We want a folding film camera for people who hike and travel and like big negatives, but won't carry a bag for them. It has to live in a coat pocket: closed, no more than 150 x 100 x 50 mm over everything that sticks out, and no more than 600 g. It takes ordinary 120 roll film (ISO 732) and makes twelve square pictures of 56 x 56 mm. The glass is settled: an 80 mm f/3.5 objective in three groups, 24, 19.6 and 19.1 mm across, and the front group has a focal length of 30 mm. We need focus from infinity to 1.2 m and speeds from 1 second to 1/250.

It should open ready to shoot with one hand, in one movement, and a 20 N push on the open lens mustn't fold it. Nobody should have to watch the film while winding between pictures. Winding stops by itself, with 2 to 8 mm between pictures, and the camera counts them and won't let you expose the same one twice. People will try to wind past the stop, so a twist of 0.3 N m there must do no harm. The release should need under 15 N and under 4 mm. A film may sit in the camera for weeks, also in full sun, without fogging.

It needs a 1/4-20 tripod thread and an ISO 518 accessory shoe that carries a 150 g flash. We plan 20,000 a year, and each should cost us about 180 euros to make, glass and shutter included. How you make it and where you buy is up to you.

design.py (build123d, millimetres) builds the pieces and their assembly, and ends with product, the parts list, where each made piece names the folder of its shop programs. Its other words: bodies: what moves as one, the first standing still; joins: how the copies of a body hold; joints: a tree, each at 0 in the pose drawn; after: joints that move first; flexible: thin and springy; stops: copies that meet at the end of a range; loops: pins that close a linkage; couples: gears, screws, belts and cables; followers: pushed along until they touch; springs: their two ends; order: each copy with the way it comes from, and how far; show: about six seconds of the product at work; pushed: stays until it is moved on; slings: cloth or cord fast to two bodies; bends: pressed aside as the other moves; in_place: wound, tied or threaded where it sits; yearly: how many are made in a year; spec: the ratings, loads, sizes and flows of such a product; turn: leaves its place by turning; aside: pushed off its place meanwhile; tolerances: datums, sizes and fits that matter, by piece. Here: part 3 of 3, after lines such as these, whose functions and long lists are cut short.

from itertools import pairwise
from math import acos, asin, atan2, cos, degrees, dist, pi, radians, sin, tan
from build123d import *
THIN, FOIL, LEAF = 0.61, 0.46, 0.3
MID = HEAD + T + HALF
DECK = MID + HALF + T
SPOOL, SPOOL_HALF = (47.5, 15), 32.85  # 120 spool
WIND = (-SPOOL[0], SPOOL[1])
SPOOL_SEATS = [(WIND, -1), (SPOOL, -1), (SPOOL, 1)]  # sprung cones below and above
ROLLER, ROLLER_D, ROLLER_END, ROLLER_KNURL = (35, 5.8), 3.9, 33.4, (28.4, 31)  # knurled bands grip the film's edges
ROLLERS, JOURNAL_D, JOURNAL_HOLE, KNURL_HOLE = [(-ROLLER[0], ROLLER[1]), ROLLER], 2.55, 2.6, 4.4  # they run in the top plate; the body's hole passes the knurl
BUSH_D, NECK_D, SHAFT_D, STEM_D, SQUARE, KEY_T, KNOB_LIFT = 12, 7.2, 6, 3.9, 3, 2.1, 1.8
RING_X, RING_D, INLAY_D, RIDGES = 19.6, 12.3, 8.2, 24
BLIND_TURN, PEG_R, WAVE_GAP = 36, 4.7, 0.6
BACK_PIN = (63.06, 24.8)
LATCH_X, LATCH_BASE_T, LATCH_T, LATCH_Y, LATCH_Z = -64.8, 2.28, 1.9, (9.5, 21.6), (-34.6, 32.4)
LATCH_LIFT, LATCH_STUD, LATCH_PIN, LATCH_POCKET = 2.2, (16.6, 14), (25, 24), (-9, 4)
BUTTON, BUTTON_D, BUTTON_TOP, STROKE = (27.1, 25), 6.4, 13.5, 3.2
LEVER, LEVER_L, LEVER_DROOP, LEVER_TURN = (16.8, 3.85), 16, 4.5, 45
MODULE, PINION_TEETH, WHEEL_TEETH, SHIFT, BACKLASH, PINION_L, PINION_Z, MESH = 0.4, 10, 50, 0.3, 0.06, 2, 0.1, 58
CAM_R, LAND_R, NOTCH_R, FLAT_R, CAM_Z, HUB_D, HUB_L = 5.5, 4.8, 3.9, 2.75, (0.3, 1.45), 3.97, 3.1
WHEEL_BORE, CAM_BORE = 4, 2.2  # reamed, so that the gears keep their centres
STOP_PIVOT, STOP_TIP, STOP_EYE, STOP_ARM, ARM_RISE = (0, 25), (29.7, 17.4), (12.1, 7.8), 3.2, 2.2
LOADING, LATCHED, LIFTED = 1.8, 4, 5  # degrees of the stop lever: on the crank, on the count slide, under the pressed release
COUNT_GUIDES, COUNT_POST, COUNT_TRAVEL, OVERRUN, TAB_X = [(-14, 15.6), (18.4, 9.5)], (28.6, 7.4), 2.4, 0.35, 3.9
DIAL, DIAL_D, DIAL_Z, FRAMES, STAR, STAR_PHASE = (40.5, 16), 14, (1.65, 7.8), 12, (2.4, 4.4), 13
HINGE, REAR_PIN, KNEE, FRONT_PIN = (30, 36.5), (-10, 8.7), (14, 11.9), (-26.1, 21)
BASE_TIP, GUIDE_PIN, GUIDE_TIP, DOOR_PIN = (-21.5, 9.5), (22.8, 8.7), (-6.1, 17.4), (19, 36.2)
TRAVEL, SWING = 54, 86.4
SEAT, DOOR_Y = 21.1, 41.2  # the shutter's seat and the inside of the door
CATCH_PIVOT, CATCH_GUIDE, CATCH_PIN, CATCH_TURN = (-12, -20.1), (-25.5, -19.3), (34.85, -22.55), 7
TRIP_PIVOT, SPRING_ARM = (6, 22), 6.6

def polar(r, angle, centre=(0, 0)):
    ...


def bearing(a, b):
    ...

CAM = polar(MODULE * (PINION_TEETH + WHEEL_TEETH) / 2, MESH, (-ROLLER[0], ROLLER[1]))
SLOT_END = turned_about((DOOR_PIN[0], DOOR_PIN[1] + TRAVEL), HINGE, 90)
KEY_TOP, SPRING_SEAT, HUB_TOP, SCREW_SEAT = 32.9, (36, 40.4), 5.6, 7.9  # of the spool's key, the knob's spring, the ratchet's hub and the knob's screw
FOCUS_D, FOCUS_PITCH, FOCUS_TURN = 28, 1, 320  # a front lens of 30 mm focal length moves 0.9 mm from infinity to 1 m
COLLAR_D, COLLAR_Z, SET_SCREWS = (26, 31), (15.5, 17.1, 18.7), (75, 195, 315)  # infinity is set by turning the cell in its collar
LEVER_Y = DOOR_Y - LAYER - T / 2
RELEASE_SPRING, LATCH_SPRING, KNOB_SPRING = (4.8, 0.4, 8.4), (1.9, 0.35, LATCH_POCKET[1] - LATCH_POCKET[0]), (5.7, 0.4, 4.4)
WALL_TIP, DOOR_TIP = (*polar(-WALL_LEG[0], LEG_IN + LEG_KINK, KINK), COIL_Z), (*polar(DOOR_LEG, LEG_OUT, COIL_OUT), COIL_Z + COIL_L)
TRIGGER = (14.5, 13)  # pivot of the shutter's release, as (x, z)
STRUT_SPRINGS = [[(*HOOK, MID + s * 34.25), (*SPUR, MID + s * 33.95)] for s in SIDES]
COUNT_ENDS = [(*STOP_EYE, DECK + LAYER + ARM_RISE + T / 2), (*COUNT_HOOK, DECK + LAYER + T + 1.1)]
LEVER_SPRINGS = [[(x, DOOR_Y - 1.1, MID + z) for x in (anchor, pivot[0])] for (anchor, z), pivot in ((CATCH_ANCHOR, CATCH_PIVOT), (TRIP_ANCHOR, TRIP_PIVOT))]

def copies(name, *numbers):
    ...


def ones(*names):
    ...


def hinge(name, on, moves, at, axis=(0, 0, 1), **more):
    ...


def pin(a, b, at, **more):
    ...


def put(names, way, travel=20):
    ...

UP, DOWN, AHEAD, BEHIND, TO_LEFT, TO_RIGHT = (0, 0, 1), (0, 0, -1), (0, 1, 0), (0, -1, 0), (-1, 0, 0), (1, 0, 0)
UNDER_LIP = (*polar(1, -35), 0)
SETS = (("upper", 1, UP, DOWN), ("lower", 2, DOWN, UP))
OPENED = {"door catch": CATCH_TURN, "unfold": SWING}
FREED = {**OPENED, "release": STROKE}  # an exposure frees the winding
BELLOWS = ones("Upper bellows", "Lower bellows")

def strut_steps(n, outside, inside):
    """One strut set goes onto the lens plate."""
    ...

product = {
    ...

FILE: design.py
    "joints": [
        hinge("unfold", "frame", "upper rear link", REAR_PIN, range=[0, SWING], after={"door catch": CATCH_TURN}),  # the springs open it and keep the knees straight
        hinge("lower unfold", "frame", "lower rear link", REAR_PIN),
        *[hinge(f"{side} knee", f"{side} rear link", f"{side} front link", KNEE) for side, *_ in SETS],
        *[hinge(f"{side} guide", f"{side} rear link", f"{side} guide link", GUIDE_PIN) for side, *_ in SETS],
        *[hinge(f"{side} base", "frame", f"{side} base strut", HINGE) for side, *_ in SETS],
        hinge("lens plate", "upper base strut", "standard", BASE_TIP),
        hinge("door", "frame", "door", HINGE),
        hinge("door catch", "door", "catch", (CATCH_PIVOT[0], LEVER_Y, MID + CATCH_PIVOT[1]), AHEAD, range=[0, CATCH_TURN]),
        hinge("release lever", "door", "trip", (TRIP_PIVOT[0], LEVER_Y, MID + TRIP_PIVOT[1]), AHEAD, range=[0, 8.2]),
        hinge("trigger", "standard", "trigger", (TRIGGER[0], SEAT + 11.5, MID + TRIGGER[1]), BEHIND, range=[0, 18]),  # it fires at 11 degrees
        {"name": "release", "type": "slide", "on": "frame", "moves": "button", "at": [*BUTTON, DECK], "axis": DOWN, "range": [0, STROKE], "after": OPENED},
        {"name": "focus", "type": "screw", "on": "standard", "moves": "front cell", "at": [0, SEAT, MID], "axis": AHEAD, "pitch": FOCUS_PITCH, "range": [0, FOCUS_TURN], "after": OPENED},  # the greased thread locks itself; the door clears it at any setting
        hinge("back", "frame", "back", BACK_PIN, range=[0, 170], after={"back latch": LATCH_LIFT}, holds_by="hand"),
        {"name": "back latch", "type": "slide", "on": "back", "moves": "latch", "at": [LATCH_X, LATCH_STUD[0], MID], "axis": UP, "range": [0, LATCH_LIFT]},
        hinge("blind", "back", "blind", (RING_X, 0, MID), BEHIND, range=[0, BLIND_TURN], holds_by=["Wave washer-1", "Blind-1"]),
        hinge("rear lever", "frame", "lever", (LEVER[0], 0, DECK + LEVER[1]), BEHIND, range=[0, LEVER_TURN], holds_by=ones("Lever washer", "Crank")),  # thrown up for leader and trailer
        hinge("wind", "frame", "winder", WIND, DOWN, after=FREED),
        {"name": "knob pull", "type": "slide", "on": "winder", "moves": "knob", "at": [*WIND, DECK], "axis": UP, "range": [0, KNOB_LIFT]},
        hinge("supply", "frame", "supply spool", SPOOL, DOWN, after=FREED),
        hinge("measure", "frame", "measuring roller", ROLLERS[0], DOWN, after=FREED),
        hinge("idle", "frame", "idle roller", ROLLER, DOWN, after=FREED),
        hinge("wheel", "frame", "wheel", CAM),
        hinge("clutch", "wheel", "cam", CAM, after=FREED, holds_by=ones("Clutch washer", "Gear wheel")),
        hinge("stop", "frame", "stop", STOP_PIVOT, DOWN, range=[0, LIFTED]),
        {"name": "count", "type": "slide", "on": "frame", "moves": "count", "at": [*COUNT_GUIDES[0], DECK], "axis": TO_LEFT, "range": [-OVERRUN, COUNT_TRAVEL]},
        hinge("counter", "frame", "dial", DIAL, DOWN),
    ],
    "stops": [
        {"joint": "unfold", "at": SWING, "between": ones("Front link", "Long rivet")},
        {"joint": "release", "at": STROKE, "between": ones("Release button", "Top plate")},
        {"joint": "rear lever", "at": LEVER_TURN, "between": ones("Crank", "Top cover")},
        {"joint": "focus", "at": FOCUS_TURN, "between": ones("Focus collar", "Stop pin")},
        {"joint": "door catch", "at": CATCH_TURN, "between": ["Door catch-1", "Rivet-5"]},
        {"joint": "blind", "at": BLIND_TURN, "between": ones("Blind ring", "Back")},
    ],

    "loops": [
        *[pin(f"{side} front link", f"{side} base strut", FRONT_PIN) for side, *_ in SETS],
        *[pin(f"{side} guide link", "standard", GUIDE_TIP) for side, *_ in SETS],
        pin("lower base strut", "standard", BASE_TIP),
        pin("door", "standard", DOOR_PIN, type="slot", along=[*polar(1, bearing(DOOR_PIN, SLOT_END)), 0]),
    ],

    "couples": [
        {"follows": "wheel", "drive": "measure", "ratio": PINION_TEETH / WHEEL_TEETH, "between": ones("Gear wheel", "Pinion")},
        *[{"follows": joint, "drive": "wind", "between": [copy, "Spool-1"], "belt": "Film-1"} for joint, copy in (("measure", "Roller-1"), ("idle", "Roller-2"), ("supply", "Spool-2"))],
    ],
    "followers": [
        {"joint": "stop", "between": ones("Stop lever", "Release slide", "Crank", "Cam wheel", "Ratchet"), "toward": -1},
        {"joint": "count", "between": ones("Count slide", "Stop lever", "Release slide", "Cam wheel"), "toward": 1},
        {"joint": "counter", "between": ones("Counter dial", "Count slide"), "pushed": True},
        {"joint": "release lever", "between": ones("Release lever", "Release slide"), "toward": -1},
        {"joint": "trigger", "between": ones("Shutter trigger", "Release lever"), "toward": -1},
    ],
    "bends": [ones("Click", "Ratchet")],
    "slings": [[half, "frame", "standard"] for half in BELLOWS],
    "springs": [
        *[{"copy": f"Strut spring-{n}", "from": ["frame", a], "to": [f"{side} rear link", b]} for (side, n, *_), (a, b) in zip(SETS, STRUT_SPRINGS)],
        {"copy": "Door spring-1", "from": ["frame", [*WALL_TIP[:2], MID + WALL_TIP[2]]], "to": ["door", [*DOOR_TIP[:2], MID + DOOR_TIP[2]]]},
        *[{"copy": f"Lever spring-{n}", "from": ["door", a], "to": [lever, b]} for n, lever, (a, b) in zip((1, 2), ("catch", "trip"), LEVER_SPRINGS)],
        {"copy": "Count spring-1", "from": ["stop", COUNT_ENDS[0]], "to": ["count", COUNT_ENDS[1]]},
        {"copy": "Release spring-1", "from": ["frame", [*BUTTON, DECK]], "to": ["button", [*BUTTON, DECK + RELEASE_SPRING[2]]]},
        {"copy": "Latch spring-1", "from": ["latch", [LATCH_X, LATCH_STUD[0], MID + LATCH_POCKET[0]]], "to": ["back", [LATCH_X, LATCH_STUD[0], MID + LATCH_POCKET[1]]]},
        {"copy": "Knob spring-1", "from": ["knob", [*WIND, MID + SPRING_SEAT[0]]], "to": ["frame", [*WIND, MID + SPRING_SEAT[1]]]},
    ],
    "order": [
        {"put": ["Body-1"]},
        put(["Tripod bush-1"], DOWN), put(["Wind bush-1"], UP), put(copies("Latch pin", 1, 2), TO_LEFT),
        put(ones("Front covering", "Notched covering"), AHEAD), put(copies("Roller", 1, 2), UP, 80),
        *[{"put": [name], "path": [[0, 0, -15], [0, -30, 0]]} for name in ones("Knob spring", "Wind shaft")],
        {"group": "bellows", "steps": [{"put": ["Lower bellows-1"]}, put(ones("Rear frame", "Front frame"), UP, 40), put(["Upper bellows-1"], UP, 40)]},
        {"group": "rear cell", "steps": [{"put": ["Rear cell-1"]}, put(["Rear doublet-1"], BEHIND)]},
        {"group": "middle cell", "steps": [{"put": ["Middle cell-1"]}, put(["Middle lens-1"], AHEAD)]},
        {"group": "front cell", "steps": [{"put": ["Front cell-1"]}, put(["Front lens-1"], BEHIND)]},
        {"group": "door", "steps": [
            {"put": ["Front door-1"]}, put(copies("Washer", 4, 5), BEHIND), put(ones("Door catch", "Release lever"), BEHIND),
            put(copies("Rivet", 4, 5, 6) + copies("Spring post", 3, 4), BEHIND), put(copies("Lever spring", 1, 2), BEHIND), put(["Door covering-1"], AHEAD)]},
        {"group": "hinge", "steps": [{"put": ["Hinge tube-1"]}, put(["Door spring-1"], DOWN, 50)]},
        {"group": "front", "steps": [
            {"put": ["Lens plate-1"]}, put(ones("Shutter", "Shutter trigger"), AHEAD), put(["@bellows"], BEHIND), put(["Retaining ring-1"], BEHIND),
            put(["@rear cell"], BEHIND), put(["@middle cell"], AHEAD), put(["@front cell"], AHEAD), put(["Stop pin-1"], AHEAD),
            # the set screws are tightened last of all, when infinity is set on the collimator
            put(["Focus collar-1"], AHEAD), *[put([f"Set screw-{n}"], [cos(radians(angle)), 0, -sin(radians(angle))], 8) for n, angle in enumerate(SET_SCREWS, 1)],
            *[step for _, *n in SETS for step in strut_steps(*n)],
            # a slave pin keeps tube and sleeves in line until the hinge rod drives it out
            put(["@door"], AHEAD, 40), put(["@hinge"], UNDER_LIP), put(copies("Hinge sleeve", 1, 2), UNDER_LIP),
            put(["Door rivet-1"], UP), put(["Door rivet-2"], DOWN)]},
        put(["@front"], AHEAD, 50), put(["Catch pin-1"], TO_LEFT), {"put": ["Release slide-1"], "path": [[0, -9, 0], [0, 0, 30]]},
        {**put(["Spool-1"], [*polar(1, 235), 0], 40), "aside": {"Wind shaft-1": [0, 0, KNOB_LIFT]}}, put(["Spool-2"], [*polar(1, -55), 0], 40), {"put": ["Film-1"], "in_place": "wound"},
        {"group": "pressure plate", "steps": [{"put": ["Pressure plate-1"]}, put(copies("Pressure spring", 1, 2), BEHIND)]},
        {"group": "back", "steps": [
            {"put": ["Back-1"]}, put(["Hinge leaf-1"], TO_RIGHT), put(["Latch base-1"], TO_LEFT),
            put(["Red window-1"], BEHIND), put(["Wave washer-1"], AHEAD), put(["Blind-1"], AHEAD), put(["Blind ring-1"], BEHIND), put(["Ring inlay-1"], BEHIND),
            put(["@pressure plate"], AHEAD), put(copies("Leaf rivet", 1, 2), BEHIND), put(["Back covering-1"], BEHIND)]},
        {**put(["@back"], TO_RIGHT), "turn": {"at": [*BACK_PIN, MID], "axis": UP, "angle": 90}},
        *[{"group": f"sprung pin {n}", "steps": [{"put": [f"Spool spring-{n}"]}, put([f"Spool pin-{n}"], (0, 0, -side))]} for n, (_, side) in enumerate(SPOOL_SEATS, 1)],
        {"group": "base", "steps": [
            {"put": ["Bottom plate-1"]}, put(["@sprung pin 1"], UP), put(["@sprung pin 2"], UP), put(["Spring post-2", "Pivot pin-2", "Strut pin-2"], UP)]},
        {"group": "cam", "steps": [{"put": ["Gear wheel-1"]}, put(["Clutch washer-1"], UP), put(["Cam wheel-1"], DOWN)]},
        {"group": "count slide", "steps": [{"put": ["Count slide-1"]}, put(["Spring post-5"], UP)]},
        {"group": "deck", "steps": [
            {"put": ["Top plate-1"]}, put(["@sprung pin 3"], DOWN), put(ones("Spring post", "Pivot pin", "Strut pin"), DOWN),
            put(["Click-1"], UP), put(copies("Click rivet", 1, 2), UP), put(copies("Cover post", 1, 2), UP), put(copies("Washer", 1, 2, 3), UP),
            put(["@count slide"], UP), put(["Stop lever-1"], UP), put(["@cam"], UP), put(["Counter dial-1"], UP), put(copies("Rivet", 1, 2, 3) + copies("Long rivet", 3, 4), UP), put(["Count spring-1"], UP)]},
        put(["Strut spring-1"], UP), put(["Strut spring-2"], DOWN),  # hooked on their posts later, through the open front
        put(["@base"], DOWN), put(copies("Plate screw", 5, 6, 7, 8), DOWN), put(["@deck"], UP),  # the stop lever is held lifted while the release slide passes
        put(copies("Plate screw", 1, 2, 3, 4), UP), put(copies("Spacer", 9, 10), AHEAD), put(["Hinge rod-1"], UP, 80),
        *[put([name], TO_LEFT) for name in ones("Latch bar", "Latch spring", "Latch housing")], put(copies("Countersunk screw", 1, 2), TO_LEFT),
        put(ones("Pinion", "Ratchet", "Release spring"), UP),
        {"group": "eyepiece", "steps": [{"put": ["Eyepiece-1"]}, put(["Finder mask-1"], AHEAD), put(["Eye lens-1"], AHEAD)]},
        {"group": "cover", "steps": [
            {"put": ["Top cover-1"]}, put(["@eyepiece"], BEHIND), put(["Finder lens-1"], DOWN), {"put": ["Lever washer-1"], "path": [[0, 4, 0], [0, 0, -15]]}, {"put": ["Crank-1"], "path": [[0, 4, 0], [0, 0, -15]]}, put(["Rear lever-1"], BEHIND), put(["Two-hole screw-1"], BEHIND)]},
        {"put": ["@cover"], "path": [[0, -1.15, 0], [0, 0, 25]]},
        put(copies("Plate screw", 9, 10), UP), put(ones("Release button", "Wind knob", "Shoe"), UP), put(["Button screw-1"], AHEAD),
        put(["Knob screw-1", "Pan screw-1", "Countersunk screw-3"], UP),
    ],
    "show": [
        {"move": {"door catch": CATCH_TURN}, "seconds": 0.3},
        {"move": {"unfold": SWING - 1.4}, "seconds": 1.3},
        {"move": {"focus": 180}, "seconds": 0.5},
        {"move": {"release": STROKE}, "seconds": 0.4},
        {"move": {"release": 0}, "seconds": 0.3},
        {"move": {"wind": 630}, "seconds": 1.6},
        {"move": {"blind": BLIND_TURN, "rear lever": LEVER_TURN}, "seconds": 0.4},
        {"move": {"back latch": LATCH_LIFT}, "seconds": 0.3},
        {"move": {"back": 110}, "seconds": 1},
    ],
    # the reaming jig centres the cam wheel by its hub, on which the gear wheel runs
    "tolerances": {"Cam wheel": {"datums": [[-HUB_D, 0, CAM_Z[1]], [HUB_D / 2, 0, CAM_Z[1] + THIN]], "features": [{"at": [0, 0, CAM_Z[1]], "d": CAM_BORE, "size": "H7", "position": 0.06}]}},
    "spec": {"size": [132, 45, 87], "grams": 480, "mates": [["Tripod bush-1", "1/4-20"]], "work": [{"drive": "release", "by": "finger", "out": "trigger", "travel": 11, "newtons": 15}]},
}
